Grounds contractors and orchard keepers mow banks where nobody can safely walk behind or ride on a machine. They need a remote-controlled tracked lawn mower, driven from level ground by a hand-held transmitter that travels on the machine between jobs. It works in wet grass, mud and stones, often at dawn, so it carries its own lights. It passes a one-metre gate and goes into a van up ramps. Crews mow for half a day far from mains power. Their chargers and spares are 24 V.

The cutting height is changed by radio. If the radio link fails or someone presses the stop button, the blade drive and the tracks must lose power. A small steel workshop builds it, buying in what it can't sensibly make.

| Need | Target or limit |
|---|---|
| Yearly volume | 400 |
| Cutting width | 500 mm nominal, within 5 mm |
| Cutting height | at least 25 to 130 mm, full change within 10 s |
| Slope | 35° |
| Travel speed | 4 km/h |
| On-board electric supply | 24 V, 1,500 W |
| Working time | 4 h, with no stop for charging |
| Length × width | at most 1,000 × 1,000 mm |
| Height, transmitter aboard | at most 650 mm |
| Mass without fuel | at most 175 kg |
| Push at the middle of the front | 700 N, no lasting bend |
| Thrown objects | ISO 5395 test |
| Factory cost | aim: 3,500 US dollars |

# The design

**What the bank asks of the machine**

At the 175 kg limit, a 35° slope pulls back with 175 × 9.81 × sin 35° = 985 N. Rolling drag at a tenth of the ground load adds 141 N, so the tracks need about 1,130 N together. A 500 mm blade in heavy grass needs about 13 N m at 3,000 rpm, or 4.1 kW.

**Where the energy comes from**

| Option | Verdict |
|---|---|
| Battery only | 4.1 kW for 4 h is 16 kWh. Lead at 35 Wh/kg would weigh about 470 kg; lithium would take most of the cost aim. |
| Engine with hydrostatic track drives | Oil, hoses and a cooler |
| Engine on the blade, alternator, electric tracks | Chosen: only cables run to the tracks, and refuelling replaces charging |

A 224 cc, 4.5 kW vertical-shaft engine turns the blade directly. A 28 V, 1,500 W alternator charges two 12 V, 20 Ah lead batteries, which are cheaper than lithium. At about 60% efficiency it takes 2.5 kW. The belts run at 14.1 m/s, so they pull 177 N, shared by two matched XPZ belts.

**An engine that rides on the deck**

With the engine on the frame, a belt would have to follow 130 mm of deck travel. I bolt the engine to the deck instead and lift both, about 42 kg.

Four bell-crank arms, 255 mm long, carry the deck level. Tie rods keep the rear pair in step. The arm ends swing near pivot height, so the deck moves only 20 mm fore and aft. Four lifting screws would also keep it level, but they need synchronising and their threads stand in the mud.

With 4 kg of fuel, oil and clippings the load is 451 N. At the lowest cut the deck rises 235 mm per radian and the actuator's lever is 44 mm. Each of two actuators therefore pushes 451 × 235 / 44 / 2 = about 1,200 N, against a rated 1,500 N. Bush friction may bring this to about 1,400 N. The stroke is 27 mm at 4 mm/s.

**Tracks around a wide deck**

The deck is 512 mm wide, and the gearmotors reach in to 207 mm from the centreline. Beside the ground wheels they would hit it. The sprocket therefore sits high, 284 mm above the floor, and the track runs in a triangle over two idlers and a roller.

Ten teeth at 60 mm pitch move the mower 600 mm per turn, so 111 rpm gives 4.0 km/h. The effective radius is 95.5 mm. Two drives at 57 N m give 2 × 57 / 0.0955 = 1,190 N, just above the need; the peak is twice that. A stand holds a bearing 42 mm outboard of the track's middle, so the sprocket runs between two supports. Spring brakes are to hold the machine on a slope. At 35° that takes 985 × 0.0955 / 2 = 47 N m at each sprocket, which the gearmotors' maker must still confirm.

**Keeping the blade's throw inside**

The blade sweeps 499 mm. The inboard track adjusters stand 262 mm from the centreline, so the deck can't be wide enough along its whole length. Only the walls beside the tips bow out, as welded cheeks that leave about 10 mm. The side and rear walls reach 11 to 12 mm below the blade. Seven hinged steel flaps close the front and let grass in.

**Pieces for 400 machines a year**

Dedicated press tools don't pay at this volume. Most pieces are laser-cut and folded, sawn or turned.

| Pieces | Material | Process and what it asks |
|---|---|---|
| Rails, 30 × 80 × 3 | S235 | sawn and drilled box tube |
| Side plates, track beams, deck | S235, 3 and 4 mm | laser, fold, weld; open corners and bend radii |
| Levers and cranks | S355, 6 mm | laser; lever set reamed in line after welding |
| Rear box and lid | S235, 2 mm | laser and fold |
| Lamp hood, top plate | S355, 2 mm | laser and fold |
| Idlers and rollers | cast iron | sand casting with 3° draft, then turning |
| Axles, hubs, pivot bolts | C45 | turning; keyways broached through |
| Blade and its washer | 42CrMo4, 4 mm | laser, harden; blade wings bent first, edges ground |
| Eye pins | 42CrMo4 | turned from quenched and tempered bar |
| Deck wear pads | acetal | laser, countersink |

Engine, tracks, gearmotors, actuators, alternator, batteries, drivers and radio are bought.

**Power, stop and the moving loom**

The batteries feed two drivers through a 150 A fuse and a contactor. The stop button or loss of radio opens the contactor and the brakes close. A relay on the deck earths the magneto whenever its coil is dead, so a torn loom also stops the engine. Four cores hang to the deck in one free conduit, long enough for the full lift. The track motors' leads run in separate conduits.

**Building and servicing it**

1. Weld and coat the frame, deck, levers, stands and box.
2. Bolt the wheels into the beams from below.
3. Fit gearmotors, hubs, sprockets and stands. Bolt each gearbox last, through 12 mm holes, so that it settles in line with its stand.
4. Lever on the tracks and tension them. Fit the lamps and the rear cranks.
5. Build up the deck on the bench, raise it from below, then pin the linkage. Shims take up the weldments' play.
6. Fit the rear box, looms, lamp hood, bumper and top plate, then strap the transmitter down.

One M10 bolt holds the blade. A jack screw tensions both belts. The batteries lift out once their leads and straps are off.

Loose on the top plate, the transmitter would slide or tip on ramps and in the van. A 25 mm hook-and-loop strap through two slots in the plate therefore holds it. Pulled to 30 N, the strap presses it down with 60 N. At a friction of 0.3 that holds 18 N, against 8 N from the 0.8 kg transmitter when the van brakes at 1 g. Against tipping it gives 60 × 15 = 900 N mm, where 8 × 52 = 416 N mm is needed. While the mower works, the strap is closed flat on the plate.

**Check against the brief**

The model below still lacks the larger engine, blade brake, stronger actuators and thicker eye pins; all of them hold up its release.

| Target | Verdict |
|---|---|
| Cutting width | Met: 499 mm, within 495 to 505 mm |
| Cutting height | Range met: 20 to 150 mm, for 25 to 130 mm asked. 27 mm at 4 mm/s gives 6.8 s of the 10 s allowed; the stronger actuators must keep at least 2.7 mm/s, to be timed under load |
| Slope 35° | Not shown: rated pull is about 6% above the need, but the drag is a guess and fuel comes on top. Drag must be measured in wet grass and mud; if the need passes 1,190 N, stronger gearmotors must go in. The larger engine must be one whose oil and fuel supply allow 35° in every direction. Grip and stability to be tested; estimated tip-back is near 40° in a brisk start, so the drivers must be set to take 2 s from rest to full speed, which is 0.6 m/s². Tip-back must be worked out anew with the larger engine, hard braking in reverse included |
| Speed | Met: 4.0 km/h at rated speed |
| Supply | 24 V and 1,500 W by rating; missed in a full cut, which leaves the engine only 0.4 kW for the alternator |
| 4 h work | Missed in a long full cut uphill, which drains the batteries; to be tested with the larger engine. The tracks' rated 1,325 W is output at the sprockets and losses come on top, so a shift's mean demand must also be worked out against the alternator's 1,500 W |
| Length × width | Met: 908 × 896 mm of 1,000 × 1,000 mm, over lid lip, bolt heads and track play |
| Height | Met: 563 mm with transmitter and strap; 527 mm without it, deck raised, so the larger engine may stand at most 650 − 527 = 123 mm taller |
| Mass | Estimated 157 kg, which leaves 18 kg for what the larger engine, its brake and the stronger actuators add; to be weighed with them |
| 700 N push | Met: the bumper lies flat on the front rail, which bends by 700 × 520 / 4 = 91 N m, about 18 MPa; twist of the open channel adds about 40 MPa of shear, together about 72 MPa against a yield of 235 MPa |
| Radio loss and stop | Provided in the circuit; to be tested |
| Thrown objects | To be tested |
| Wet, mud and dawn | Two 18 W lamps are fitted and the wheel bearings are sealed. The sealing of gearmotors and actuators isn't specified yet and must be agreed with their makers |
| Cost | Not costed: the aim stays open until all pieces are priced, the larger engine included. Lead batteries, bought drives and the absence of press tools serve it |

Weak spots, all still open:

- The engine can't feed full blade load and full alternator load together (4.1 + 2.5 kW against 4.5). A heavy cut on a long climb drains the batteries. The engine must hold 4.1 + 2.5 = 6.6 kW at 3,000 rpm with a tenth in hand, as both loads are estimates: about 7.3 kW. Its extra weight adds to the lift's load, and its room between cross bar, alternator and top plate is to be checked.
- The gearmotors are small for 750 W without a pause; their temperature needs a test at 57 N m, and larger ones must replace them if they overheat.
- The deck has no float. Backing into a stump at the lowest cut, at rated pull, puts about 2,550 N on each standing actuator, above its 1,500 N rating. At peak pull, with the arm ends 100 mm below their pivots, it is (2,380 × 100 + 451 × 235) / 44 / 2 = about 3,900 N, and the eye pins see about 800 MPa. Actuators and thicker eye pins made for this, and for lifting the heavier engine, must replace them; their room above the rails is to be checked.
- The blade has no clutch or brake. Its run-down must be timed. A clutch won't fit between belt pulley and blade, so the larger engine needs a spring brake on its flywheel that closes when the stop circuit goes dead.

design.py (build123d, millimetres) builds the pieces and their assembly, and ends with product, the parts list, where each made piece names the folder of its shop programs. Its other words: bodies: what moves as one, the first standing still; joins: how the copies of a body hold; joints: a tree, each at 0 in the pose drawn; stops: copies that meet at the end of a range; loops: pins that close a linkage; couples: gears, screws, belts and cables; cables: drawn only; order: each copy with the way it comes from, and how far; show: about six seconds of the product at work; yearly: how many are made in a year; spec: the ratings, loads, sizes and flows of such a product; drives: what moves each axis; tools: tool points with their payload. Part 1 of 4:

FILE: design.py
"""Radio-controlled tracked hybrid mower with a 500 mm blade. It drives toward -y; +x is its left side."""

from collections import defaultdict
from contextlib import contextmanager
from math import acos, atan2, cos, degrees, dist, hypot, radians, sin, sqrt, tan

from build123d import *


SIDES = {"left": 1, "right": -1}
X, Y, Z = Vector(1, 0, 0), Vector(0, 1, 0), Vector(0, 0, 1)
CUT = Mode.SUBTRACT
CLEAR = {3: 3.4, 4: 4.5, 5: 5.5, 6: 6.6, 8: 9, 10: 11}  # clearance holes
COARSE = {3: 0.5, 4: 0.7, 5: 0.8, 6: 1, 8: 1.25, 10: 1.5}  # thread pitches
HEXAGON = {6: (10, 4, 5.2), 8: (13, 5.3, 6.8), 10: (16, 6.4, 8.4)}  # across flats, head, nut
FLANGE_HEAD = {6: (14.2, 1.1, 6.6), 8: (17.9, 1.2, 8.1), 10: (21.8, 1.5, 9.2)}  # EN 1665: flange across and thick, head high
WASHER, WIDE_WASHER, SHIM = (10.5, 20, 2), (10.5, 30, 2.5), (12.1, 18, 1.5)  # bore, outside, thick
WELD_NUT = {8: (14, 6.5), 10: (17, 8)}  # DIN 929: across flats, high
RIVET_NUT_D, RIVET_NUT_HEAD, RIVET_NUT_L, RIVET_NUT_THREAD = 9, 11, 14, 8  # M6, countersunk
PAN_HEAD, SUNK_HEAD_D = {3: (5.6, 2.4), 4: (8, 3.1), 5: (9.5, 3.7)}, 11.2
CLINCH = {4: (7.9, 2, 5.4), 5: (8.7, 2, 6.4), 6: (11, 4, 8.7)}  # body across, body high, shank and its hole
E_CLIP = {6: (12, 0.7), 10: (20, 1.2)}
S235, S355, C45, ALLOY = "mild steel S235", "structural steel S355", "steel C45", "alloy steel 42CrMo4"
IRON, RUBBER, FOAM, ACETAL = "cast iron", "rubber NR", "foam", "acetal (POM)"
THIN, THIN_R = 2, 2  # covers, and their bend radius
MEDIUM, MEDIUM_R = 3, 3  # deck and brackets
PLATE, PLATE_R = 4, 4  # beams and side plates
HEAVY = 6  # levers and lugs
TAPPED_T = 8  # plates that are tapped M8
PRESS, SLIDE = 0.02, 0.02  # a turning outer ring's seat is this tight, N7; a standing inner ring's this free, g6

# Tracks: 150 x 60 x 32
TRACK_X, TRACK_W, LINKS = 371, 150, 32
CARCASS, LUG_H, CORD = 18, 12, 10  # over the wheel path: rubber, tread lugs, steel cords
LUG_X = 43
LUG_SHAPE = [(-21, -6), (2, -5), (21, -13), (24, -4), (7, 5), (4, 17), (-6, 17), (-8, 5), (-21, 4)]
HORN_X, HORN_H, TRACK_PLAY = 24, 20, 2  # horns and pockets leave the track this play each way; its edge is 8 from the frame
SLIT_L, SLIT_W, SLIT_ANGLE = 18, 2, 60  # a crossed slit over each pocket lets the mud out
ROLLER_Y, IDLER_Y, IDLER_D, ROLLER_D = 8, 310, 150, 130  # the idlers lie IDLER_Y before and behind the roller
AXLE_Z = CARCASS + LUG_H + IDLER_D / 2
ROLLER_Z = CARCASS + LUG_H + ROLLER_D / 2
SPROCKET_Y, SPROCKET_Z = 199, 284
SPROCKET_R, TEETH, TOOTH_H, SPROCKET_T, SPOKES = 85, 10, 11, 10, 5
TRACK_WHEELS = [(SPROCKET_Y, SPROCKET_Z, SPROCKET_R), (ROLLER_Y - IDLER_Y, AXLE_Z, IDLER_D / 2), (ROLLER_Y + IDLER_Y, AXLE_Z, IDLER_D / 2)]

# Wheels on two 6204 bearings, 20 x 47 x 14, with a DIN 472 circlip
RIM_W, RIM_T, WEB_T, WHEEL_HUB_D, WHEEL_HUB_W, WHEEL_LIP_D = 24, 10, 10, 66, 40, 41
WHEEL_BEARING = (20, 47, 14, 28.6)  # bore, outside, width, inner ring
WHEEL_SEAT_D, AXLE_SEAT_D = WHEEL_BEARING[1] - PRESS, WHEEL_BEARING[0] - SLIDE
CIRCLIP_GROOVE_D, CIRCLIP_GROOVE_W, CIRCLIP_T = 49.5, 1.85, 1.75
AXLE_AF, AXLE_THREAD_L, AXLE_DRILL_L = 24, 21, 25  # hexagon bar: a spanner holds it from below

# Track beams and adjusters
BEAM_IN, BEAM_OUT, BEAM_TOP, BEAM_L = 288, 421, 147, 624
NOSE_R, NOSE_Y = 32, 319
WHEEL_SLOT_W, ROLLER_SLOT_L, IDLER_SLOT_Y = 34, 134, 196
AXLE_SLOT_Y = (242, 322)  # the slot's ends; an idler goes 44 in to free the track, and 12 out to tighten it
ADJUSTER_LUG_Y, ADJUSTER_OUT, ADJUSTER_L, ADJUSTER_THREAD_L, ADJUSTER_REACH = 204, 15, 135, 115, 26
YOKE_W, YOKE_BACK, YOKE_FRONT, YOKE_HOLE = 30, 26, 16, 10.2
FORK_PLAY = 0.6  # a wheel set goes freely into the coated beam, whose walls its bolts then draw in
AXLE_L = BEAM_OUT - BEAM_IN - 2 * PLATE - FORK_PLAY
AXLE_SHOULDER = TRACK_X - WHEEL_BEARING[2] - BEAM_IN - PLATE
AXLE_END, AXLE_FREE_D = AXLE_L - 0.3, WHEEL_BEARING[0] - 0.1  # short, so that the bolts clamp the spacer
SPACER_D, SPACER_BORE, SPACER_L = 26, WHEEL_BEARING[0] + 0.2, AXLE_L - AXLE_SHOULDER - 2 * WHEEL_BEARING[2]

# Frame
RAIL_X, RAIL_W, RAIL_H, RAIL_WALL, RAIL_R = 275, 30, 80, 3, 5
RAIL_TOP, RAIL_FRONT, RAIL_REAR = 328, -395, 122
RAIL_IN, RAIL_BOTTOM = RAIL_X - RAIL_W / 2, RAIL_TOP - RAIL_H
FRONT_Y, FRONT_W, FRONT_H, FRONT_BACK_H = RAIL_FRONT - MEDIUM, 50, 50, 30
FRONT_MID = FRONT_Y + FRONT_W / 2
SIDE_IN = BEAM_IN - PLATE
SIDE_FRONT, SIDE_REAR, SIDE_BOTTOM, SIDE_TOP = -178, 333, 126, 330
SIDE_HOLES = [(-127, 167), (-37, 167)]
CROSS_W, CROSS_WALL, DRAIN_D = 40, 2.5, 4  # rear cross tube
GUSSET_W, GUSSET_H = 100, 108  # they take the tracks' side load into the cross tube
RIB_W, RIB_D, RIB_WALL, RIB_CORNER = 40, 20, 2, 4  # upright tubes inside each side plate take the front idler's side load into the rail
RIB_Y, GUIDE_Y, GUIDE_BOTTOM = SIDE_FRONT + RIB_W / 2 + 6, -75, AXLE_Z - NOSE_R  # the longer one also guides the deck
BEAM_GUSSET_Y, BEAM_GUSSET_W, BEAM_GUSSET_H = (-170, 184), 60, 55
LEAD_CLIP_Y, LEAD_CLIP_HOLE, LEAD_D = (-290, -210, 20, 100), 6.5, 4  # the lamp's lead is clipped under the rail
LEAD_X, LEAD_Z = SIDE_IN - RIB_D - LEAD_D / 2, RAIL_BOTTOM - 4
BUMPER_W, BUMPER_H, BUMPER_WALL, BUMPER_CORNER = 15, 40, 2, 4
BUMPER_Z, BUMPER_X, BUMPER_R, BUMPER_END = 300, 436, 55, 23
BUMPER_BOLTS = (-241, -199, 199, 241)
CRUSH_D, CRUSH_HOLE, CRUSH_WALL, CRUSH_L = 16, 16.2, 2.5, BUMPER_W - BUMPER_WALL  # sleeves that keep the bolts from crushing the bumper

# Gearmotor and sprocket hub: shaft 25 with a DIN 6885 key 8 x 7, four M8 on a 100 circle
MOTOR_OFFSET, MOTOR_ANGLE, MOTOR_D, MOTOR_L = 59, 113, 96, 76
GEARBOX_R, GEARBOX_W, GEARBOX_BOLT_R, GEARBOX_BOLT_ANGLES = 62, 45, 50, (90, 150, 210, 270)
GEARBOX_HOLE = 12  # the case finds the stand's line within 2 each way before its bolts go in
MOTOR_OUTLET = (MOTOR_OFFSET + 58, 0, -39)
DRIVE_SHAFT_D, DRIVE_SHAFT_L, DRIVE_KEY = 25, 49, (8, 7, 45, 3.3)  # wide, high, long, deep in the hub: 85 MPa at peak torque
HUB_X = BEAM_IN + GEARBOX_W + 3
HUB_D, HUB_FLANGE_D, HUB_FLANGE_T, HUB_PILOT_D, HUB_L, HUB_BOLT_R, HUB_RECESS_D = 45, 90, 10, 55, 86, 37, 42
HUB_FACE = TRACK_X - SPROCKET_T / 2 - HUB_X
HUB_BEARING, HUB_WASHER_D = (20, 47, 18, 28), 38  # 2204: it aligns itself, and slides on the stand's pin
HUB_SEAT_D, STAND_SEAT_D = HUB_BEARING[1] - PRESS, HUB_BEARING[0] - SLIDE
STAND_SEAT_L = HUB_BEARING[2] + 3

# Sprocket stand
STAND_OUT, STAND_W, STAND_R, STAND_HALF, STAND_PIN_D = 439, 26, 50, 68, 25
ARCH_R, ARCH_H = 33, 56
FOOT_W, FOOT_L, FOOT_BOLT_Y, FOOT_BOLT_X, PAD_T = 42, 196, 84, 411, 10
STAND_Z = BEAM_TOP + PAD_T + PLATE
STAND_H = SPROCKET_Z - STAND_Z
STAND_PIN_L = STAND_OUT - 1 - HUB_X - HUB_L + HUB_BEARING[2]

# Lift linkage; points are (y, z) from the pivot
PIVOT_Y, PIVOT_Z, CRANK_SPACING = -287, 307, 300
BAR_AT, EYE_AT, TIE_AT = (-16, 106), (10, 56), (-10, 58)
KNEE_AT, KNEE_R = (186, -64), 16  # the arms slope down from the pivot, and the rear ones pass under the motors
ARM_AT, ARM_R = (255, 10), 13  # their eyes swing about the pivot's level, so the deck moves only 20 forward and stays behind the bumper
LIFT_RANGE = (-25.3, 4.5)  # cut height 20 to 150 between the actuators' end switches; each rod's eye is screwed in or out to set the lowest
INNER_X, OUTER_X = 246, 297  # the levers' inboard faces
BAR_D, BAR_WALL, BAR_L = 22, 3, 612
PIN_D, PIN_BORE, PIN_PLAY, PIN_HEAD_D, PIN_HEAD_T = 12, 12.1, 0.05, 18, 3
BUSH_D, BUSH_PRESS, BUSH_FLANGE_D, BUSH_FLANGE_T = 16, 0.04, 22, 2  # flanged sintered bush, s7 in H7
SLEEVE_D, END_PLAY, FLOAT = 20, 0.5, 2  # the weldments have this room on each other; shims picked to suit locate the levers on the left, and the deck on its pins
SLEEVE_X, CRANK_PIN_X = [INNER_X + HEAVY + BUSH_FLANGE_T + play for play in (FLOAT, END_PLAY)]
SLEEVE_L = OUTER_X - BUSH_FLANGE_T - FLOAT - SLEEVE_X
CRANK_PIN_L = SLEEVE_X + SLEEVE_L - CRANK_PIN_X
PIVOT_AF, PIVOT_HEAD, PIVOT_THREAD_L = 19, 7, 17
PIVOT_GRIP = OUTER_X + HEAVY - INNER_X + 2 * END_PLAY
CRANK_GRIP = BUSH_FLANGE_T + HEAVY + 2 * END_PLAY
HANGER_GRIP = 2 * HEAVY + BUSH_FLANGE_T + 2 * FLOAT
TIE_BORE = 8.1  # reamed for the 8 mm clevis pins
PIN_END = 3.5  # beyond the grip, with the clip's groove
CLEVIS_W, CLEVIS_THROAT, CLEVIS_L = 16, 32, 48  # DIN 71752 G 8 x 32
TIE_L, TIE_THREAD_L = CRANK_SPACING - 2 * CLEVIS_THROAT, 35
TAIL_Y, TAIL_Z, TAIL_W, ROD_END_W = -66, 364, 11, 18
EYE_BOSS_D, EYE_BOSS_L = 20, OUTER_X - RAIL_X - ROD_END_W / 2 - 2 * END_PLAY  # it carries the pin right up to the actuator's rod
EYE_AF, EYE_HEAD, EYE_THREAD_L = 14, 6, HEAVY + EYE_BOSS_L
TAIL_GRIP = TAIL_W + 2 * (END_PLAY + PLATE) + 0.2
EYE_GRIP = OUTER_X + HEAVY - RAIL_X + ROD_END_W / 2 + 2 * END_PLAY
ACTUATOR_L = dist((TAIL_Y, TAIL_Z), (PIVOT_Y + EYE_AT[0], PIVOT_Z + EYE_AT[1]))

# Deck and flaps
DECK_TOP, DECK_H, DECK_W, DECK_FRONT = 215, 97, 512, -371
DECK_REAR, CORNER_GAP = 288, 0.4  # a steel wall as deep as the sides guards the blade behind, welded at its corners
CHEEK_W, CHEEK_H, CHEEK_FOLD = 60, 57, 13  # a folded cheek bows each side wall out, 10 clear of the blade's tips
CHEEK_WING = (18, 40)  # each wing's length at the top and at the bottom
CHEEK_OUT, CHEEK_LEAN, CHEEK_PLAY = 1, 5, 1  # it leans in, so that its top stands only a weld's root gap off the wall
CHEEK_TOP = DECK_TOP - DECK_H + CHEEK_H + CHEEK_PLAY
LIP_L, LIP_ANGLE = 22, 45
FLAP_Y, FLAP_Z, FLAP_H, FLAP_PITCH, FLAP_GAP, FLAPS, FLAP_BORE = -357, 196, 74, 76, 4, 6, 8.6
FLAP_ROD_L, FLAP_THREAD_L = DECK_W + 28, 16
FLAP_START = -DECK_W / 2 + MEDIUM + 1
END_FLAP_W = -2 * FLAP_START - FLAPS * FLAP_PITCH
DECK_LUG_X, DECK_LUG_W, DECK_LUG_H = INNER_X - BUSH_FLANGE_T - FLOAT - HEAVY, 56, PIVOT_Z + ARM_AT[1] - DECK_TOP
DECK_EYES = (PIVOT_Y + ARM_AT[0], PIVOT_Y + ARM_AT[0] + CRANK_SPACING)
BED_T, BED_H, BED_Y, BED_X = 8, 32, (-126, 104), (-114, 118)
CROSS_BEARER_L, LONG_BEARER_L = 2 * DECK_LUG_X, BED_Y[1] - BED_Y[0] - BED_T
BED_DRAINS, BED_DRAIN_D = [(-180, 0), (-90, -60), (180, 0)], 10  # rain and spilt fuel run out of the three bays between the bars
WEAR_PAD, WEAR_PAD_AT, WEAR_SCREW_Y = (70, 26, 6), (GUIDE_Y + 10, 195), 20  # 2 from the guide posts, which keep the deck 4 from the adjusters

# Engine: three M8 on the 203 circle, pilot 100, crankshaft 25 with a key 8 x 7
ENGINE_BOLT_R, ENGINE_BOLT_ANGLES, ENGINE_PILOT_D = 101.5, (30, 150, 270), 100
CRANK_D, CRANK_SHOULDER, CRANK_L, CRANK_KEY = 25, 10, 67, (8, 7, 40, 3.3)
SHROUD_PLAN = [(0, -232), (42, -226), (78, -198), (108, -140), (124, -75), (128, -10), (125, 52), (106, 104), (56, 130), (0, 137)]
SHROUD_SKIRT = [(164, 0, 0.88, -180, 122), (190, 3, 0.95, -202, 129), (211, 3, 0.985, -229, 135), (222, 3, 1, -232, 137), (233, 3, 0.94, -224, 133)]  # z, tilt, width, front, rear
SHROUD_DOME = [(229, 3, 0.9, -212, 130), (247, 2, 0.81, -182, 123), (263, 1, 0.64, -146, 111), (272, 0, 0.47, -113, 96), (275, 0, 0.36, -90, 82)]
GRILLE = [(24, -178), (22, -92), (34, -54), (52, -22), (56, 24), (74, 54), (100, 36), (106, -30), (94, -96), (66, -152), (40, -184)]
CELL_PITCH, GRILLE_FLOOR, GRILLE_CROWN = 11, 230, (-108, -5, -112, 418)  # the honeycomb lies on a sphere: centre and radius
ENGINE_PARTS = ["Engine shroud", "Left grille", "Right grille", "Valve cover", "Muffler", "Air box", "Plug cap", "Fuel neck", "Oil cap", "Starter grip", "Choke knob"]
ENGINE_PLUG, EARTH_STUD, STARTER_STUD, MAGNETO_STUD = (-26, 112, 105), (-20, 110, 70), (-112, 123, 56), (-42, 110, 85)
KNOB_AT = (170, 46, 174)
FILLER_AT, OIL_AT, STARTER_AT, GRIP_AT, HEAD_AT = (80, 126), (-134, 12), (-112, 82), (-100, 92), (35, 92)

# Blade and belt drive, a matched pair of V-belts of section XPZ in ISO 4183 grooves
BLADE_L, BLADE_W, BLADE_T, BLADE_Z, BLADE_TURN = 500, 64, 4, 130, 30
EDGE_L, EDGE_ANGLE, EDGE_LAND, WING_L, WING_H, WING_ANGLE, WING_Y, WING_R = 120, 25, 0.5, 80, 26, 30, 8, 10
BLADE_HUB_D, BLADE_WASHER_D, DOWEL_D, DOWEL_R, DOWEL_DEPTH = 56, 52, 6, 20, 15
BLADE_HUB_L = DECK_TOP - CRANK_SHOULDER - BLADE_Z - BLADE_T
BELT_W, BELT_H, BELT_ANGLE, BELT_SPAN, BELT_TURN = 9.7, 8, 38, 200, -15
PULLEY_D, SMALL_PULLEY_D, SMALL_PULLEY_ANGLE, PULLEY_W, GROOVE_DEPTH, GROOVE_PITCH = 94, 64, 34, 28, 11, 12
BELT_Z, GROOVES = DECK_TOP - CRANK_SHOULDER - PULLEY_W / 2, (-GROOVE_PITCH / 2, GROOVE_PITCH / 2)  # the pulleys' middle, and the grooves from it
EAR_X, EAR_H, EAR_R, ALTERNATOR_D = 80, 24, 12, 124
SWING_TAUT, SWING_SLACK = 4, 11  # degrees: the alternator goes 5 out to tighten the belt, and 15 in to free it
JACK_GAP, JACK_Z, JACK_L = 39, 14, 65
GUARD_W, GUARD_H, GUARD_Y, GUARD_BOLT_X, GUARD_BOLT_Y, GUARD_TAB = 128, 42, (-58, 238), 77, (-30, 105), 24
SOLENOID_AT, SOLENOID_BOLTS, SOLENOID_STUDS = (-165, 190), (-32, 32), [(12, 0, 62), (-12, 0, 62), (0, 13, 62)]  # battery, starter, coil
OUTPUT_STUD, BOOT_D, BOOT_LEAD = (-36, 16, 116), 15, 10  # a rubber boot covers each power stud; its cable leaves at this height
RELAY_AT, RELAY, RELAY_BOLT_Y = (-100, 160), (28, 28, 30), 26
CORE_D, CORE_PITCH, CONDUIT_D = 6, 6.2, 18  # 10 mm2 cores, four to a split conduit
CLAMP_AT, CLAMP_W, CLAMP_BOLT_Y = (-105, 262, CONDUIT_D / 2 + THIN), 15, -21

# Lamp hood
HOOD_TOP, HOOD_FOOT_X, HOOD_IN, HOOD_OUT, HOOD_LEAN = 404, 110, 152, 266, 20
HOOD_FRONT, HOOD_REAR, HOOD_BOLT_X = -403, -343, 92
HOOD_TOE, HOOD_TOE_W = 16, 32  # each grille's outer corner stands on the rail by a flange
GRILLE_SLOTS, GRILLE_PITCH, GRILLE_SLOT_W, GRILLE_Z, GRILLE_MARGIN = 6, 8, 5, 342, 17
LAMP_X, LAMP_W, LAMP_H, LAMP_FOOT = 197, 92, 44, 14
LAMP_BOLTS = (-14, 14)  # two M6 from below

# Top plate
TOP_Z, TOP_X, TOP_FRONT, TOP_REAR, TOP_LIP, TOP_CORNER = 457, 288, 104, 296, 20, 35
NOTCH_X, NOTCH_Y = 172, 168
TAB_W, TAB_H, SOCKET_DROP = 76, 72, 48
POST_Y, POST_W, POST_FOOT_Y, POST_SCREW_Y = 119, 18, 103, 138
POST_H = TOP_Z - THIN - RAIL_TOP
ANGLE_X, ANGLE_SCREW_Y, ANGLE_W, ANGLE_H = 233, 270, 26, 28
TRANSMITTER_AT, TRANSMITTER_W, TRANSMITTER_H, TRANSMITTER_R = (-3, 232), 202, 104, 22
LOOP_W, LOOP_T, LOOP_PLAY = 25, 2, 1  # the transmitter's strap, and its play in the top plate's slots

# Rear box
BOX_X, BOX_FRONT, BOX_REAR, BOX_BOTTOM, BOX_SILL = 289, 305, 466, 276, 14
LID_KNEE_Y, LID_KNEE_Z, LID_LIP = 394, 382, 15
PULL_W, PULL_L, SEAL_W, BOX_DRAIN_AT = 140, 20, 10, (270, 440)  # a lip to lift the lid by, a foam seal under its hinge edge, and two drains
LID_X, SEAL_L, SEAL_R = BOX_X + 3 * THIN, 2 * BOX_X - 2, 1
SILL_Y = BOX_REAR - 7
BOX_BOLT_X, BOX_BOLT_Z, BOX_BRACKET_W, BOX_BRACKET_H = 264, (302, 352), 40, 94
VENT_Y, VENT_Z, VENT_RINGS, VENT_SLOT, FAN_W, FAN_T, FAN_BOLT = 385, 357, (13, 25, 37), 6, 80, 25, 35.75
FILTER_T = 3  # between vent and fan
FAN_HOLE, FAN_SCREW = 4.3, (5.5, 13, 10.4, 4.5)  # the screw cuts its own thread: shank across and long, head across and high
HINGE_X, HINGE_W, HINGE_T, HINGE_SCREW_X, HINGE_SCREW_OUT, LID_OPEN = 178, 50, 5, 15, 23, 95
HINGE_Y, HINGE_Z = BOX_FRONT - 2, TOP_Z + HINGE_T
GLAND_AT, GLAND_D, GLAND_H = {1: (252, 405), 0: (0, 395), -1: (-252, 405)}, 32, 22  # (x, z)
PANEL_NUTS = {19: (22, 1), 22: (25, 1), 32: (38, 1.5)}  # across flats, pitch
DEVICE_D, DEVICE_DEPTH, GLAND_DEPTH, PANEL_NUT_H = 22, 22, 10, 4
CONTACT_BLOCK, DEVICE_DROP = (40, 30, 43), 10  # behind each 22 mm switch; the row of devices lies this far below the slope's middle
STOP_Y, PANEL_HOLE_D, LOCK_Z, LOCK_D = 349, DEVICE_D + 0.3, 318, 19  # 22 mm panel devices
LOCK_L, CAM_L, CAM_SQUARE = BOX_REAR - SILL_Y + THIN + 1, 28, 6.5  # the cam passes 1 behind the sill, and 7 below its edge
METER_X, METER_HOLE, ROCKER_X, ROCKER_HOLE, ROTARY_X, START_X = -62, (56, 28), -130, (19.2, 12.9), -185, -238
AERIAL_X, AERIAL_DEPTH = 75, 12  # a puck aerial outside the steel, facing the sky and the operator

# In the box
BATTERY_X, BATTERY, POST_AT, POST_DROP = 126, (181, 77, 167), (78, 28), 16
PAD_L, PAD_W, PAD_Z, RUBBER_R = 150, 18, 314, 3
FOAM_T, FOAM_GAP, FOAM_TOUCH = 6, 4, 5.5  # foam is squeezed by a third over each battery, and only touches behind it, so that it lifts out
BUFFER_T, BUFFER_Z = 6, (PAD_Z, 415)  # solid rubber before each battery keeps it 3 from the hinges' screws
BATTERY_Y = BOX_FRONT + THIN + BUFFER_T + BATTERY[1] / 2
STRAP_Y, STRAP_W, STRAP_FOOT, STRAP_HALF, STRAP_H = 353, 25, 25, BATTERY[0] / 2 + 0.5, BATTERY[2] + FOAM_GAP
STRAP_BOLT_X = BATTERY[0] / 2 + 16
FLOOR_Z = BOX_BOTTOM + THIN
PANEL_Y = BATTERY_Y + BATTERY[1] / 2 + FOAM_TOUCH
PANEL_X, PANEL_H, PANEL_FOOT, PANEL_BOLT_Y, PANEL_BOLTS = 220, 104, 32, PANEL_Y + 20, (-200, 0, 200)
GEAR_Z = 332  # middle of all that the panel carries
DRIVER_X, DRIVER, DRIVER_STUD_X, COMMAND_X, PLUG_H = 168, (100, 56, 32), -30, -6, 6
HALL_X, PHASE_X, PHASE_Z = 12, 38, (-18, 0, 18)
BOARD_X, BOARD, BOARD_HOLE_AT, STANDOFF_L = -41, (150, 84, 1.6), (70, 37), 10
EDGE_PLUGS = {"charge": -55, "right loom": -39, "left loom": -19, "receiver": 1, "engine": 20, "lid": 45}  # along the board's upper edge
FACE_PLUGS = {"right fan": (-58, 33), "right driver": (-42, 33), "left driver": (16, 33), "left fan": (32, 33), "contactor": (44, 33), "supply": (57, 22)}
FUSE_X, CONTACTOR_X, UNIT_SCREW_Z, STUD_Z, STUD_H = 48, 90, 34, 15, 12
CHARGE_FUSE_Z = 328  # on the front wall, between the batteries


def polar(r, angle, centre=(0, 0)):
    return centre[0] + r * cos(radians(angle)), centre[1] + r * sin(radians(angle))


def at(point, axis=Z, across=None):
    """A place whose z lies along axis, and whose x along across."""
    across = across or (Y if abs(Vector(axis).X) > 0.9 else X)
    return Location(Plane(origin=point, x_dir=across, z_dir=axis))


def outline(*corners):
    """A face through corners (u, v), or (u, v, radius) where they are rounded."""
    with BuildSketch() as face:
        Polygon(*[c[:2] for c in corners], align=None)
        for u, v, radius in (c for c in corners if len(c) > 2):
            fillet(face.vertices().sort_by_distance((u, v))[0], radius)
    return face.sketch


def folded(points, t, r):
    """The section of a bent sheet. The points run along one face, and the metal lies to their left."""
    ways = [(Vector(b) - Vector(a)).normalized() for a, b in zip(points, points[1:])]
    near, far = [], []
    for k, point in enumerate(points):
        before, after = ways[max(k - 1, 0)], ways[min(k, len(ways) - 1)]
        other = Vector(point) + Z.cross(before + after) * (t / (1 + before.dot(after)))
        turn = before.cross(after).Z
        radii = [(), ()] if abs(turn) < 1e-9 else [(r + t,), (r,)] if turn > 0 else [(r,), (r + t,)]
        near.append((*point, *radii[0]))
        far.append((other.X, other.Y, *radii[1]))
    return outline(*near, *far[::-1])


def tangents(circles):
    """For circles (u, v, r) listed anticlockwise: the bearing at which a band leaves each for the next."""
    pairs = zip(circles, circles[1:] + circles[:1])
    return [degrees(atan2(b[1] - a[1], b[0] - a[0]) - acos((a[2] - b[2]) / dist(a[:2], b[:2]))) for a, b in pairs]


def band(circles):
    """The closed line of a band round these circles."""
    leaves = tangents(circles)
    with BuildLine() as line:
        for k, (circle, following) in enumerate(zip(circles, circles[1:] + circles[:1])):
            CenterArc(circle[:2], circle[2], leaves[k - 1], (leaves[k] - leaves[k - 1]) % 360)
            Line(polar(circle[2], leaves[k], circle), polar(following[2], leaves[k], following))
    return line.wire()


def hull(*circles):
    return Face(band(list(circles)))


def turned(*profile):
    """Half a section, (diameter, z) corner by corner, to be revolved about z."""
    return Plane.XZ * outline(*[(c[0] / 2, *c[1:]) for c in profile])


def flange(start, end, out, drop, t, r, up=Z):
    """Bends a flange down from the edge start to end of a sheet's upper face."""
    start, run = Vector(start), Vector(end) - Vector(start)
    section = Plane(origin=start, x_dir=out, z_dir=Vector(out).cross(up)) * folded([(r + t, -drop), (r + t, 0), (-1, 0)], t, r)
    extrude(section, amount=run.length, dir=run.normalized())


def block(xs, ys, zs, r=0, along=Axis.Z, mode=Mode.ADD):
    """Adds or cuts a box; its edges along one axis are rounded."""
    (x0, x1), (y0, y1), (z0, z1) = sorted(xs), sorted(ys), sorted(zs)
    box = Solid.make_box(x1 - x0, y1 - y0, z1 - z0, Plane((x0, y0, z0)))
    add(box.fillet(r, box.edges().filter_by(along)) if r else box, mode=mode)


def barrel(start, way, d, length, mode=Mode.ADD):
    """Adds or cuts a cylinder."""
    add(Solid.make_cylinder(d / 2, length, Plane(origin=start, z_dir=way)), mode=mode)


def holes(points, way, d, depth):
    add([Solid.make_cylinder(d / 2, depth, Plane(origin=p, z_dir=way)) for p in points], mode=CUT)


def hexagon(af, z, height):
    """Adds a hexagon with chamfered corners."""
    with BuildPart() as head:
        with BuildSketch(Plane.XY.offset(z)):
            RegularPolygon(af / 2, 6, major_radius=False)
        extrude(amount=height)
        edge = 0.06 * af
        revolve(turned((0, z), (1.2 * af, z), (1.2 * af, z + height - edge), (0.99 * af, z + height), (0, z + height)), mode=Mode.INTERSECT)
    add(head.part)


def thread(d, start, end, male=False, pitch=None):
    return {"male": male, "d": d, "pitch": pitch or COARSE[d], "from": list(start), "to": list(end)}


# Frame


def make_side_rail():
    """Along y; the origin lies on its centre line, at the machine's y = 0."""
    middle = RAIL_TOP - RAIL_H / 2
    with BuildPart() as rail:
        with BuildSketch(Plane.XZ.offset(-RAIL_REAR)):
            RectangleRounded(RAIL_W, RAIL_H, RAIL_R)
            RectangleRounded(RAIL_W - 2 * RAIL_WALL, RAIL_H - 2 * RAIL_WALL, RAIL_R - RAIL_WALL, mode=CUT)
        extrude(amount=RAIL_REAR - RAIL_FRONT)
        holes([(-RAIL_W / 2, y, PIVOT_Z - middle) for y in (PIVOT_Y, PIVOT_Y + CRANK_SPACING)], X, SLEEVE_D + 0.1, RAIL_W)
        holes([(0, y, -RAIL_H / 2) for y in LEAD_CLIP_Y], Z, LEAD_CLIP_HOLE, RAIL_WALL)
        add(Pos(0, POST_FOOT_Y, RAIL_H / 2) * rivet_nut_blank(), mode=CUT)
    return rail.part


def rivet_nut_blank():
    sunk = (RIVET_NUT_HEAD - RIVET_NUT_D) / 2
    with BuildPart() as blank:
        revolve(turned((0, 0), (RIVET_NUT_HEAD, 0), (RIVET_NUT_D, -sunk), (RIVET_NUT_D, -RIVET_NUT_L), (0, -RIVET_NUT_L)))
    return blank.part


def make_rivet_nut():
    """Set, it bulges under the wall"""
    with BuildPart() as nut:
        add(rivet_nut_blank())
        holes([(0, 0, 0)], -Z, 6, RIVET_NUT_L)
        holes([(0, 0, 0)], -Z, 7, RIVET_NUT_L - RIVET_NUT_THREAD)
    return nut.part


def make_lead_clip():
    """Its split barb snaps through the rail's underside; the lead is pressed into the eye, toward -x."""
    d, reach, drop = LEAD_CLIP_HOLE, LEAD_X - RAIL_X, LEAD_Z - RAIL_BOTTOM
    with BuildPart() as clip:
        revolve(turned((0, -2), (d + 5, -2), (d + 5, 0), (d - 0.1, 0), (d - 0.1, RAIL_WALL), (d + 0.8, RAIL_WALL), (d - 2, RAIL_WALL + 4), (0, RAIL_WALL + 4)))
        block((-1.8, 1.8), (-d, d), (0, RAIL_WALL + 4), mode=CUT)
        block((reach, 0), (-3, 3), (-2, 0))
        barrel((reach, -3, drop), Y, LEAD_D + 2.4, 6)
        holes([(reach, -3, drop)], Y, LEAD_D, 6)
        block((reach - 1.2, reach + 1.2), (-3, 3), (drop, drop - LEAD_D), mode=CUT)
    return clip.part


def make_rail_cap():
    with BuildPart() as cap:
        with BuildSketch():
            RectangleRounded(RAIL_W - 2, RAIL_H - 2, RAIL_R - 1)
        extrude(amount=MEDIUM)
    return cap.part


def make_front_rail():
    """A channel, open below; the origin is the middle of its top."""
    half = FRONT_W / 2
    with BuildPart() as rail:
        section = folded([(half, -FRONT_BACK_H), (half, 0), (-half, 0), (-half, -FRONT_H)], MEDIUM, MEDIUM_R)
        extrude(Plane.YZ * section, amount=RAIL_IN, both=True)
        holes([(x, -half, BUMPER_Z - RAIL_TOP) for x in BUMPER_BOLTS], Y, CLEAR[10], MEDIUM)
        holes([(s * HOOD_BOLT_X, 0, 0) for s in (1, -1)], -Z, CLEAR[8], MEDIUM)
        holes([(s * LAMP_X + x, 0, 0) for s in (1, -1) for x in LAMP_BOLTS], -Z, CLEAR[6], MEDIUM)
    return rail.part


def gearbox_bolts():
    return [polar(GEARBOX_BOLT_R, MOTOR_ANGLE + a, (SPROCKET_Y, SPROCKET_Z)) for a in GEARBOX_BOLT_ANGLES]


def make_side_plate():
    """Drawn in the machine's y and z."""
    step, behind = RAIL_REAR + MEDIUM + 1, SIDE_REAR - CROSS_W - 6
    motor = polar(MOTOR_OFFSET, MOTOR_ANGLE, (SPROCKET_Y, SPROCKET_Z))
    with BuildPart() as plate:
        with BuildSketch():
            add(outline((SIDE_FRONT, SIDE_BOTTOM, 5), (SIDE_REAR, SIDE_BOTTOM, 5), (SIDE_REAR, BOX_BOTTOM), (BOX_FRONT - 1, BOX_BOTTOM), (behind, SIDE_TOP, 10),
                        (motor[0], SIDE_TOP), (motor[0], SPROCKET_Z + 10), (step, SPROCKET_Z + 10, 4), (step, RAIL_BOTTOM), (SIDE_FRONT, RAIL_BOTTOM)))
            with Locations(motor):
                Circle(MOTOR_D / 2 + 2.5, mode=CUT)
            with Locations(*gearbox_bolts()):
                Circle(GEARBOX_HOLE / 2, mode=CUT)
            with Locations(*SIDE_HOLES):
                Circle(CLEAR[8] / 2, mode=CUT)
        extrude(amount=PLATE)
    return plate.part


def make_track_beam():
    """A channel, open below, alike at both ends; the origin lies on the floor under the track's middle."""
    inner, outer = BEAM_IN - TRACK_X, BEAM_OUT - TRACK_X
    bottom = AXLE_Z - NOSE_R
    with BuildPart() as beam:
        section = folded([(outer, bottom), (outer, BEAM_TOP), (inner, BEAM_TOP), (inner, bottom)], PLATE, PLATE_R)
        extrude(Plane.XZ * section, amount=BEAM_L / 2, both=True)
        with BuildSketch(Plane.YZ.offset(inner), Plane.YZ.offset(outer - PLATE)):
            with Locations((0, AXLE_Z)):
                SlotCenterToCenter(2 * NOSE_Y, 2 * NOSE_R)
        extrude(amount=PLATE)
        with BuildSketch(Plane.YZ.offset(inner)):
            with Locations(*[(s * sum(AXLE_SLOT_Y) / 2, AXLE_Z) for s in (1, -1)]):
                SlotCenterToCenter(AXLE_SLOT_Y[1] - AXLE_SLOT_Y[0], CLEAR[10])
            with Locations((0, ROLLER_Z)):
                Circle(CLEAR[10] / 2)
        extrude(amount=outer - inner, mode=CUT)
        with BuildSketch(Plane.XY.offset(BEAM_TOP)):
            SlotOverall(ROLLER_SLOT_L, WHEEL_SLOT_W, rotation=90)
            with Locations((0, BEAM_L / 2), (0, -BEAM_L / 2)):
                SlotOverall(BEAM_L - 2 * IDLER_SLOT_Y, WHEEL_SLOT_W, rotation=90)
        extrude(amount=-PLATE, mode=CUT)
    return beam.part


def make_cross_tube():
    with BuildPart() as tube:
        with BuildSketch(Plane.YZ):
            RectangleRounded(CROSS_W, CROSS_W, RAIL_R)
            RectangleRounded(CROSS_W - 2 * CROSS_WALL, CROSS_W - 2 * CROSS_WALL, RAIL_R - CROSS_WALL, mode=CUT)
        extrude(amount=SIDE_IN, both=True)
        holes([(0, 0, -CROSS_W / 2)], Z, DRAIN_D, CROSS_WALL)
    return tube.part


def make_gusset():
    """The origin is the corner between cross tube and side plate, which it leaves free for their seam."""
    with BuildPart() as gusset:
        extrude(outline((8, 0), (GUSSET_W, 0), (GUSSET_W, 10), (10, GUSSET_H), (0, GUSSET_H), (0, 8)), amount=PLATE)
    return gusset.part


def make_beam_gusset():
    """It stands on the beam against the side plate, clear of their seam."""
    with BuildPart() as gusset:
        extrude(outline((10, 0), (BEAM_GUSSET_W, 0), (BEAM_GUSSET_W, 6), (6, BEAM_GUSSET_H), (0, BEAM_GUSSET_H), (0, 10)), amount=PLATE)
    return gusset.part


def upright_tube(bottom):
    """It hangs from the rail's underside, and is open below."""
    with BuildPart() as tube:
        with BuildSketch():
            RectangleRounded(RIB_D, RIB_W, RIB_CORNER)
            RectangleRounded(RIB_D - 2 * RIB_WALL, RIB_W - 2 * RIB_WALL, RIB_CORNER - RIB_WALL, mode=CUT)
        extrude(amount=bottom - RAIL_BOTTOM)
    return tube.part


def make_side_rib():
    return upright_tube(SIDE_BOTTOM)


def make_guide_post():
    return upright_tube(GUIDE_BOTTOM)


def make_box_bracket():
    half = BOX_BRACKET_W / 2 - 2
    with BuildPart() as bracket:
        extrude(outline((-half, 0), (half, 0), (half, BOX_BRACKET_H, 10), (-half, BOX_BRACKET_H, 10)), amount=TAPPED_T)
        holes([(0, z - BOX_BOTTOM, 0) for z in BOX_BOLT_Z], Z, 8, TAPPED_T)
    return bracket.part


def make_adjuster_lug():
    """x points away from the beam."""
    half = YOKE_W / 2
    with BuildPart() as lug:
        extrude(outline((0, -half), (ADJUSTER_REACH, -half, 8), (ADJUSTER_REACH, half, 8), (0, half)), amount=HEAVY)
        holes([(ADJUSTER_OUT, 0, 0)], Z, CLEAR[10], HEAVY)
    return lug.part


def foot_bolts():
    return [(FOOT_BOLT_X - STAND_OUT + FOOT_W / 2, k * FOOT_BOLT_Y, 0) for k in (-1, 0, 1)]


def make_stand_pad():
    with BuildPart() as pad:
        with BuildSketch():
            RectangleRounded(FOOT_W, FOOT_L, 4)
        extrude(amount=PAD_T)
        holes(foot_bolts(), Z, 8, PAD_T)
    return pad.part


def lug(width, height, radius, bore, t):
    """An eye on a straight foot; the origin is the middle of the foot."""
    lean = acos(radius / hypot(width / 2, height)) - atan2(height, width / 2)
    touch = (radius * cos(lean), height + radius * sin(lean))
    with BuildPart() as eye:
        with BuildSketch():
            with BuildLine():
                Polyline((-touch[0], touch[1]), (-width / 2, 0), (width / 2, 0), touch)
                ThreePointArc(touch, (0, height + radius), (-touch[0], touch[1]))
            make_face()
        extrude(amount=t)
        holes([(0, height, 0)], Z, bore, t)
    return eye.part


def make_actuator_lug():
    return lug(30, TAIL_Z - RAIL_TOP, 12, 8.4, PLATE)


def make_pivot_sleeve():
    bore = PIN_BORE
    with BuildPart() as sleeve:
        revolve(turned((bore + 1, 0), (SLEEVE_D, 0), (SLEEVE_D, SLEEVE_L), (bore + 1, SLEEVE_L), (bore, SLEEVE_L - 0.5), (bore, 0.5)))
    return sleeve.part


def clip_end(d, grip, groove):
    """Corners of a pin from its grip to its tip: an E-clip's groove and a lead-in."""
    far, tip = grip + E_CLIP[groove][1] + 0.05, grip + PIN_END
    return [(d, grip), (groove, grip), (groove, far), (d, far), (d, tip - 0.6), (d - 1.2, tip), (0, tip)]


def make_crank_pin():
    """Welded through the rail; the origin is its shoulder."""
    with BuildPart() as pin:
        revolve(turned((0, -CRANK_PIN_L), (SLEEVE_D, -CRANK_PIN_L), (SLEEVE_D, 0), (PIN_D - PIN_PLAY, 0), *clip_end(PIN_D - PIN_PLAY, CRANK_GRIP, 10)))
    return pin.part


def make_bumper():
    """The origin is the middle of the tube."""
    with BuildPart() as bumper:
        with BuildLine() as path:
            back = BUMPER_R + BUMPER_END
            FilletPolyline((-BUMPER_X, back), (-BUMPER_X, 0), (BUMPER_X, 0), (BUMPER_X, back), radius=BUMPER_R)
        with BuildSketch(Plane.XZ.offset(-back)):
            with Locations((-BUMPER_X, 0)):
                RectangleRounded(BUMPER_W, BUMPER_H, BUMPER_CORNER)
                RectangleRounded(BUMPER_W - 2 * BUMPER_WALL, BUMPER_H - 2 * BUMPER_WALL, BUMPER_CORNER - BUMPER_WALL, mode=CUT)
        sweep(path=path.wire())
        holes([(x, -BUMPER_W / 2, 0) for x in BUMPER_BOLTS], Y, CLEAR[10], BUMPER_W)
        holes([(x, -BUMPER_W / 2, 0) for x in BUMPER_BOLTS], Y, CRUSH_HOLE, BUMPER_WALL)
    return bumper.part


def make_bumper_sleeve():
    return make_ring(CRUSH_D - 2 * CRUSH_WALL, CRUSH_D, CRUSH_L)


def make_bumper_plug():
    with BuildPart() as plug:
        with BuildSketch():
            RectangleRounded(BUMPER_W, BUMPER_H, BUMPER_CORNER)
        extrude(amount=3, taper=15)
        w, h, r = BUMPER_W - 2 * BUMPER_WALL, BUMPER_H - 2 * BUMPER_WALL, BUMPER_CORNER - BUMPER_WALL
        with BuildSketch():
            RectangleRounded(w - 1, h - 1, r)
        extrude(amount=-12)
        with BuildSketch(*[Plane.XY.offset(z) for z in (-3, -6, -9)]):
            RectangleRounded(w + 0.6, h + 0.6, r + 0.3)
        extrude(amount=-1)  # ribs
    return plug.part


# Running gear


def link_places(phase=0):
    """A place on the wheel path for each link, z outward, evenly spaced along the cords; phase is in pitches."""
    leaves, stretches = tangents(TRACK_WHEELS), []
    for k, (a, b) in enumerate(zip(TRACK_WHEELS, TRACK_WHEELS[1:] + TRACK_WHEELS[:1])):
        wrap = (leaves[k] - leaves[k - 1]) % 360
        start, end = polar(a[2], leaves[k], a), polar(b[2], leaves[k], b)
        stretches += [(radians(wrap) * (a[2] + CORD), a, leaves[k - 1], wrap), (dist(start, end), start, leaves[k], end)]
    pitch, found = sum(s[0] for s in stretches) / LINKS, []
    for link in range(LINKS):
        run, k = (link + phase) * pitch, 0
        while run > stretches[k][0]:
            run, k = run - stretches[k][0], k + 1
        length, first, bearing, last = stretches[k]
        if k % 2:
            point = [p + (q - p) * run / length for p, q in zip(first, last)]
        else:
            bearing += last * run / length
            point = polar(first[2], bearing, first)
        found.append(at((0, *point), (0, *polar(1, bearing))))
    return found


def make_track():
    """The origin lies on the floor under its middle."""
    half, links = TRACK_W / 2, link_places()
    with BuildPart() as tread:
        foot = outline(*[(1.3 * u, 1.45 * v) for u, v in LUG_SHAPE])
        loft([Pos(0, 0, CARCASS - 5) * foot, Pos(0, 0, CARCASS + LUG_H) * outline(*LUG_SHAPE)], ruled=True)
    with BuildPart() as horn:
        with BuildSketch(Plane.XY.offset(3)):
            Rectangle(20, 22)
        extrude(amount=-HORN_H - 3, taper=13)
    with BuildPart() as pocket:
        extrude(Plane.YZ * outline((-17, -3), (17, -3), (8, TOOTH_H + 2), (-8, TOOTH_H + 2)), amount=SPROCKET_T / 2 + TRACK_PLAY, both=True)
        with BuildSketch():
            for s in (1, -1):
                Rectangle(SLIT_L, SLIT_W, rotation=s * SLIT_ANGLE)
        extrude(amount=CARCASS)
    with BuildPart() as track:
        section = outline((-36, 0), (36, 0), (half, 9), (half, CARCASS), (10, CARCASS), (10, CARCASS - 2), (-10, CARCASS - 2), (-10, CARCASS), (-half, CARCASS), (-half, 9))
        sweep(links[0] * (Plane.XZ * section), path=Plane.YZ * band(TRACK_WHEELS))
        add([p * Pos(LUG_X, 0) * tread.part for p in link_places(0.25)] + [p * Pos(-LUG_X, 0) * Rot(0, 0, 180) * tread.part for p in link_places(0.75)])
        add([p * Pos(s * HORN_X, 0) * horn.part for p in link_places(0.5) for s in (1, -1)])
        add([p * pocket.part for p in links], mode=CUT)
        block((-TRACK_W, TRACK_W), (-2 * IDLER_Y, 2 * IDLER_Y), (-LUG_H, 0), mode=CUT)  # the floor flattens the lugs
    return track.part


def wheel_section(diameter, stock=0, bore=None):
    """Half a cast wheel: hub, web and rim with their draft. The stock is turned off the tread and the hub's faces."""
    hub, rim, web, inside = WHEEL_HUB_W / 2 + stock, RIM_W / 2, WEB_T / 2, diameter - 2 * RIM_T
    slope = 2 * tan(radians(3))
    upper = [(WHEEL_HUB_D - slope * (hub - web), hub), (WHEEL_HUB_D, web, 4), (inside, web, 4), (inside + slope * (rim - web), rim)]
    tread = [(diameter + 2 * stock, rim), (diameter + 2 * stock + slope * rim / 2, 0)] if stock else [(diameter - 3, rim), (diameter, rim - 1.5)]
    lower = [(c[0], -c[1], *c[2:]) for c in (upper + tread)[::-1] if c[1]]
    return turned(*upper, *tread, *lower, *bore)


def make_wheel(diameter):
    """The bearings go in from +z, against a lip."""
    seat, width, half = WHEEL_SEAT_D, WHEEL_BEARING[2], WHEEL_HUB_W / 2
    groove = width + CIRCLIP_GROOVE_W
    with BuildPart() as wheel:
        revolve(wheel_section(diameter, bore=[(WHEEL_LIP_D, -half), (WHEEL_LIP_D, -width), (seat, -width), (seat, width), (CIRCLIP_GROOVE_D, width),
                                              (CIRCLIP_GROOVE_D, groove), (seat, groove), (seat, half - 1), (seat + 2, half)]))
    return wheel.part


def make_idler():
    return make_wheel(IDLER_D)


def make_roller():
    return make_wheel(ROLLER_D)

def make_axle():
    seat, free, end = AXLE_SEAT_D, AXLE_FREE_D, AXLE_END
    step = AXLE_SHOULDER + 2 * WHEEL_BEARING[2]
    with BuildPart() as axle:
        with BuildSketch():
            RegularPolygon(AXLE_AF / 2, 6, major_radius=False)
        extrude(amount=end)
        revolve(turned((0, 0), (AXLE_AF - 2, 0), (AXLE_AF + 6, 4), (AXLE_AF + 6, AXLE_SHOULDER), (seat, AXLE_SHOULDER), (seat, step),
                       (free, step + 1), (free, end - 1), (free - 2, end), (0, end)), mode=Mode.INTERSECT)
        for z, way in ((0, 1), (end, -1)):
            bore = [(0, 0), (11, 0), (10, 0.5), (10, AXLE_THREAD_L), (8.5, AXLE_THREAD_L), (8.5, AXLE_DRILL_L), (0, AXLE_DRILL_L)]
            revolve(turned(*[(d, z + way * depth) for d, depth in bore]), mode=CUT)
    return axle.part


def make_axle_spacer():
    with BuildPart() as spacer:
        revolve(turned((SPACER_BORE, 0), (SPACER_D - 2, 0), (SPACER_D, 1), (SPACER_D, SPACER_L), (SPACER_BORE + 1, SPACER_L), (SPACER_BORE, SPACER_L - 0.5)))
    return spacer.part


def make_yoke():
    """It lies on the beam with the axle's bolt at its origin; the leg stands toward +x."""
    with BuildPart() as yoke:
        extrude(Plane.XZ * folded([(-YOKE_FRONT, 0), (YOKE_BACK, 0), (YOKE_BACK, ADJUSTER_REACH)], PLATE, PLATE_R), amount=YOKE_W / 2, both=True)
        chamfer(yoke.edges().filter_by(Axis.Z).group_by(Axis.X)[0] + yoke.edges().filter_by(Axis.X).group_by(Axis.Z)[-1], 5)
        holes([(0, 0, 0)], Z, CLEAR[10], PLATE)
        holes([(YOKE_BACK, 0, ADJUSTER_OUT)], -X, YOKE_HOLE, PLATE)
    return yoke.part


def threaded_rod(d, length):
    with BuildPart() as rod:
        Cylinder(d / 2, length, align=(Align.CENTER, Align.CENTER, Align.MIN))
        chamfer(rod.edges().filter_by(GeomType.CIRCLE), 0.5)
    return rod.part


def make_adjuster_rod():
    return threaded_rod(10, ADJUSTER_L)


def hub_bolts():
    return [polar(HUB_BOLT_R, k * 360 / SPOKES) for k in range(SPOKES)]


def make_sprocket():
    """A tooth and a spoke point along x."""
    root = sqrt(SPROCKET_R**2 - 12**2)
    with BuildPart() as sprocket:
        with BuildSketch():
            with BuildSketch(mode=Mode.PRIVATE) as windows:
                Circle(SPROCKET_R - 14)
                Circle(HUB_FLANGE_D / 2 + 2, mode=CUT)
                with PolarLocations(SPROCKET_R / 2, SPOKES):
                    Rectangle(SPROCKET_R, 20, mode=CUT)
                fillet(windows.vertices(), 7)
            Circle(SPROCKET_R)
            with PolarLocations(0, TEETH):
                add(outline((root - 2, -12), (root, -12), (SPROCKET_R + TOOTH_H, -6, 3), (SPROCKET_R + TOOTH_H, 6, 3), (root, 12), (root - 2, 12)))
            add(windows.sketch, mode=CUT)
            Circle(HUB_PILOT_D / 2 + 0.15, mode=CUT)
            with Locations(*hub_bolts()):
                Circle(CLEAR[8] / 2, mode=CUT)
        extrude(amount=SPROCKET_T)
    return sprocket.part


def make_sprocket_hub():
    """z runs outward from the gearbox's shoulder; the keyway faces +x."""
    back, bore_end, seat = HUB_FACE - HUB_FLANGE_T, DRIVE_SHAFT_L + 1, HUB_L - HUB_BEARING[2]
    with BuildPart() as hub:
        revolve(turned((DRIVE_SHAFT_D + 1, 0), (HUB_D - 2, 0), (HUB_D, 1), (HUB_D, back), (HUB_FLANGE_D, back), (HUB_FLANGE_D, HUB_FACE), (HUB_PILOT_D, HUB_FACE),
                       (HUB_PILOT_D, HUB_L - 1), (HUB_PILOT_D - 2, HUB_L), (HUB_SEAT_D + 1, HUB_L), (HUB_SEAT_D, HUB_L - 0.5), (HUB_SEAT_D, seat),
                       (HUB_RECESS_D, seat), (HUB_RECESS_D, bore_end), (DRIVE_SHAFT_D, bore_end), (DRIVE_SHAFT_D, 0.5)))
        block((0, DRIVE_SHAFT_D / 2 + DRIVE_KEY[3]), (-DRIVE_KEY[0] / 2, DRIVE_KEY[0] / 2), (0, bore_end), mode=CUT)
        holes([(*p, back) for p in hub_bolts()], Z, 8, HUB_FLANGE_T)
    return hub.part


def make_hub_washer():
    return make_ring(CLEAR[10], HUB_WASHER_D, HEAVY)


def stand_lean():
    """By how much the stand's legs lean in, in degrees."""
    return degrees(acos(STAND_R / hypot(STAND_HALF, STAND_H)) - atan2(STAND_H, STAND_HALF))


def stand_shape(inset):
    lean = stand_lean()
    half, radius = STAND_HALF - inset / cos(radians(lean)), STAND_R - inset
    touch = polar(radius, lean, (0, STAND_H))
    with BuildSketch() as shape:
        with BuildLine():
            Polyline((-touch[0], touch[1]), (-half, 0), (half, 0), touch)
            ThreePointArc(touch, (0, STAND_H + radius), (-touch[0], touch[1]))
        make_face()
    return shape.sketch


def make_stand_face():
    with BuildPart() as face:
        with BuildSketch():
            add(stand_shape(MEDIUM + 0.1))
            SlotOverall(2 * ARCH_H, 2 * ARCH_R, rotation=90, mode=CUT)
            with Locations((0, STAND_H)):
                Circle(STAND_PIN_D / 2 + 0.05, mode=CUT)
        extrude(amount=PLATE)
    return face.part


def make_stand_rim():
    """A strip rolled round the face; its ends are cut square."""
    lean = stand_lean()
    with BuildPart() as rim:
        with BuildSketch():
            add(stand_shape(0))
            add(stand_shape(MEDIUM), mode=CUT)
            for s in (1, -1):
                heel = (STAND_HALF - MEDIUM / cos(radians(lean)), 0)
                toe = polar(2 * MEDIUM, lean, heel)
                add(outline((s * heel[0], 0), (s * toe[0], toe[1]), (s * toe[0], -1), (s * heel[0], -1)), mode=CUT)
        extrude(amount=STAND_W)
    return rim.part


def make_stand_foot():
    with BuildPart() as foot:
        with BuildSketch():
            RectangleRounded(FOOT_W, FOOT_L, 4)
        extrude(amount=PLATE)
        holes(foot_bolts(), Z, CLEAR[8], PLATE)
    return foot.part


def make_stand_pin():
    """It carries the bearing in the hub's outer end."""
    d, seat = STAND_SEAT_D, STAND_SEAT_L
    with BuildPart() as pin:
        revolve(turned((0, 0), (d - 2, 0), (d, 1), (d, seat), (STAND_PIN_D, seat), (STAND_PIN_D, STAND_PIN_L - 0.5), (STAND_PIN_D - 1, STAND_PIN_L), (0, STAND_PIN_L)))
    return pin.part


def make_gear_case():
    """z runs outward from the mounting face along the output shaft; the motor lies toward +x."""
    with BuildPart() as case:
        barrel((0, 0, 0), Z, 2 * GEARBOX_R, 5)
        barrel((MOTOR_OFFSET, 0, 0), -Z, MOTOR_D, PLATE)  # the motor's flange lies within the side plate, clear of the track
        extrude(hull((MOTOR_OFFSET, 0, 22), (0, 0, GEARBOX_R - 2)), amount=GEARBOX_W - 8)
        fillet(case.edges().group_by(Axis.Z)[-1], 5)
        barrel((0, 0, 0), Z, 52, GEARBOX_W)
        holes([(0, 0, 8)], Z, 30.1, GEARBOX_W)
        holes([(*polar(GEARBOX_BOLT_R, a), 0) for a in GEARBOX_BOLT_ANGLES], Z, 8, 18)
    return case.part


def make_motor_barrel():
    with BuildPart() as can:
        barrel((MOTOR_OFFSET, 0, -PLATE), -Z, MOTOR_D, MOTOR_L - 12 - PLATE)
        x, _, z = MOTOR_OUTLET
        block((MOTOR_OFFSET + 40, x + 11), (-10, 10), (z - 12, z + 12), 3, Axis.X)  # outlet of the phases and of the lead for Hall sensors and brake
    return can.part


def make_motor_shield():
    with BuildPart() as shield:
        barrel((MOTOR_OFFSET, 0, 12 - MOTOR_L), -Z, MOTOR_D + 2, 12)
        chamfer(shield.edges().sort_by(Axis.Z)[0], 3)
        barrel((MOTOR_OFFSET, 0, -MOTOR_L), -Z, 40, 5)
        holes([(*polar(38, a, (MOTOR_OFFSET, 0)), -MOTOR_L) for a in range(45, 360, 90)], Z, 8, 3)
    return shield.part


def keyway(d, key, start, mode=CUT):
    """A round-ended seat on the +x side of a shaft along z."""
    with BuildPart() as seat:
        with BuildSketch(Plane.YZ.offset(d / 2 - key[1] * 0.58)):
            with Locations((0, start + key[2] / 2)):
                SlotOverall(key[2], key[0], rotation=90)
        extrude(amount=key[1])
    add(seat.part, mode=mode)


def make_drive_shaft():
    shoulder = HUB_X - BEAM_IN
    end, d = shoulder + DRIVE_SHAFT_L, DRIVE_SHAFT_D - 0.02
    with BuildPart() as shaft:
        revolve(turned((0, 8.1), (30, 8.1), (30, shoulder), (d, shoulder), (d, end - 1), (d - 2, end), (10, end), (10, end - 28), (0, end - 28)))
        keyway(DRIVE_SHAFT_D, DRIVE_KEY, shoulder + 2)
    return shaft.part


def make_drive_key():
    with BuildPart() as key:
        keyway(DRIVE_SHAFT_D, DRIVE_KEY, HUB_X - BEAM_IN + 2, Mode.ADD)
    return key.part


# Lift


def make_outer_lever():
    """Drawn in y and z about the pivot."""
    with BuildPart() as lever:
        with BuildSketch():
            add(hull((0, 0, 20), (*BAR_AT, 17)))
            add(hull((0, 30, 14), (*EYE_AT, 12), (BAR_AT[0] / 2, 75, 12)))
            Circle(BUSH_D / 2, mode=CUT)
            with Locations(BAR_AT):
                Circle(BAR_D / 2 + 0.1, mode=CUT)
            with Locations(EYE_AT):
                Circle(10 / 2, mode=CUT)
        extrude(amount=HEAVY)
    return lever.part


def bell_crank(top, top_r):
    with BuildSketch() as crank:
        add(hull((0, 0, 19), (*top, top_r)))
        add(hull((0, 0, 19), (*KNEE_AT, KNEE_R)))
        add(hull((*KNEE_AT, KNEE_R), (*ARM_AT, ARM_R)))
        for corner in ((17, 14), (KNEE_AT[0] - 4, KNEE_AT[1] + 19)):
            fillet(crank.vertices().sort_by_distance(corner)[0], 20)
        with Locations((0, 0), ARM_AT):
            Circle(BUSH_D / 2, mode=CUT)
        with Locations(TIE_AT):
            Circle(TIE_BORE / 2, mode=CUT)
    return crank.sketch


def make_inner_lever():
    with BuildPart() as lever:
        extrude(bell_crank(BAR_AT, 17), amount=HEAVY)
        holes([(*BAR_AT, 0)], Z, BAR_D + 0.2, HEAVY)
    return lever.part


def make_rear_crank():
    with BuildPart() as crank:
        extrude(bell_crank(TIE_AT, 13), amount=HEAVY)
    return crank.part


def make_cross_bar():
    with BuildPart() as bar:
        with BuildSketch(Plane.YZ):
            Circle(BAR_D / 2)
            Circle(BAR_D / 2 - BAR_WALL, mode=CUT)
        extrude(amount=BAR_L / 2, both=True)
    return bar.part


def make_pivot_bolt():
    """A shoulder bolt from hexagon bar; the origin lies under the head."""
    d, tip = PIN_D - PIN_PLAY, PIVOT_GRIP + PIVOT_THREAD_L
    with BuildPart() as bolt:
        with BuildSketch():
            RegularPolygon(PIVOT_AF / 2, 6, major_radius=False)
        extrude(amount=-PIVOT_HEAD)
        revolve(turned((0, 0), (d, 0), (d, PIVOT_GRIP), (7.8, PIVOT_GRIP), (7.8, PIVOT_GRIP + 2), (10, PIVOT_GRIP + 2), (10, tip - 1), (8, tip), (0, tip)))
    return bolt.part


def headed_pin(d, head_d, head_t, grip, groove):
    with BuildPart() as pin:
        revolve(turned((0, -head_t), (head_d, -head_t), (head_d, 0), (d, 0), *clip_end(d, grip, groove)))
    return pin.part


def make_hanger_pin():
    return headed_pin(PIN_D - PIN_PLAY, PIN_HEAD_D, PIN_HEAD_T, HANGER_GRIP, 10)


def make_eye_pin():
    """An M10 screw whose plain end carries the actuator's rod; the origin lies under the head."""
    d = 8 - PIN_PLAY
    with BuildPart() as pin:
        with BuildSketch():
            RegularPolygon(EYE_AF / 2, 6, major_radius=False)
        extrude(amount=-EYE_HEAD)
        revolve(turned((0, 0), (7.8, 0), (7.8, 2), (10, 2), (10, EYE_THREAD_L - 1), (d, EYE_THREAD_L), *clip_end(d, EYE_GRIP, 6)))
    return pin.part


def make_eye_boss():
    return make_ring(10, EYE_BOSS_D, EYE_BOSS_L)


def make_clevis_pin():
    return headed_pin(8 - PIN_PLAY, 12, 2, CLEVIS_W + 0.2, 6)


def make_tail_pin():
    return headed_pin(8 - PIN_PLAY, 12, 2, TAIL_GRIP, 6)


def make_bar_plug():
    bore = BAR_D - 2 * BAR_WALL
    ribs = [corner for z in (-3, -6, -9) for corner in ((bore + 0.6, z), (bore - 1, z - 3))]
    ribs.insert(0, (bore - 1, -3))
    with BuildPart() as plug:
        revolve(turned((0, 2), (BAR_D - 3, 2), (BAR_D, 0.5), (BAR_D, 0), (bore - 1, 0), *ribs, (0, -12)))
    return plug.part


def make_link_bush():
    """The origin lies under the flange; the shank points to +z."""
    d = BUSH_D + BUSH_PRESS
    with BuildPart() as bush:
        revolve(turned((PIN_D, -BUSH_FLANGE_T), (BUSH_FLANGE_D, -BUSH_FLANGE_T), (BUSH_FLANGE_D, 0), (d, 0), (d, HEAVY - 0.4), (d - 0.8, HEAVY), (PIN_D, HEAVY)))
    return bush.part
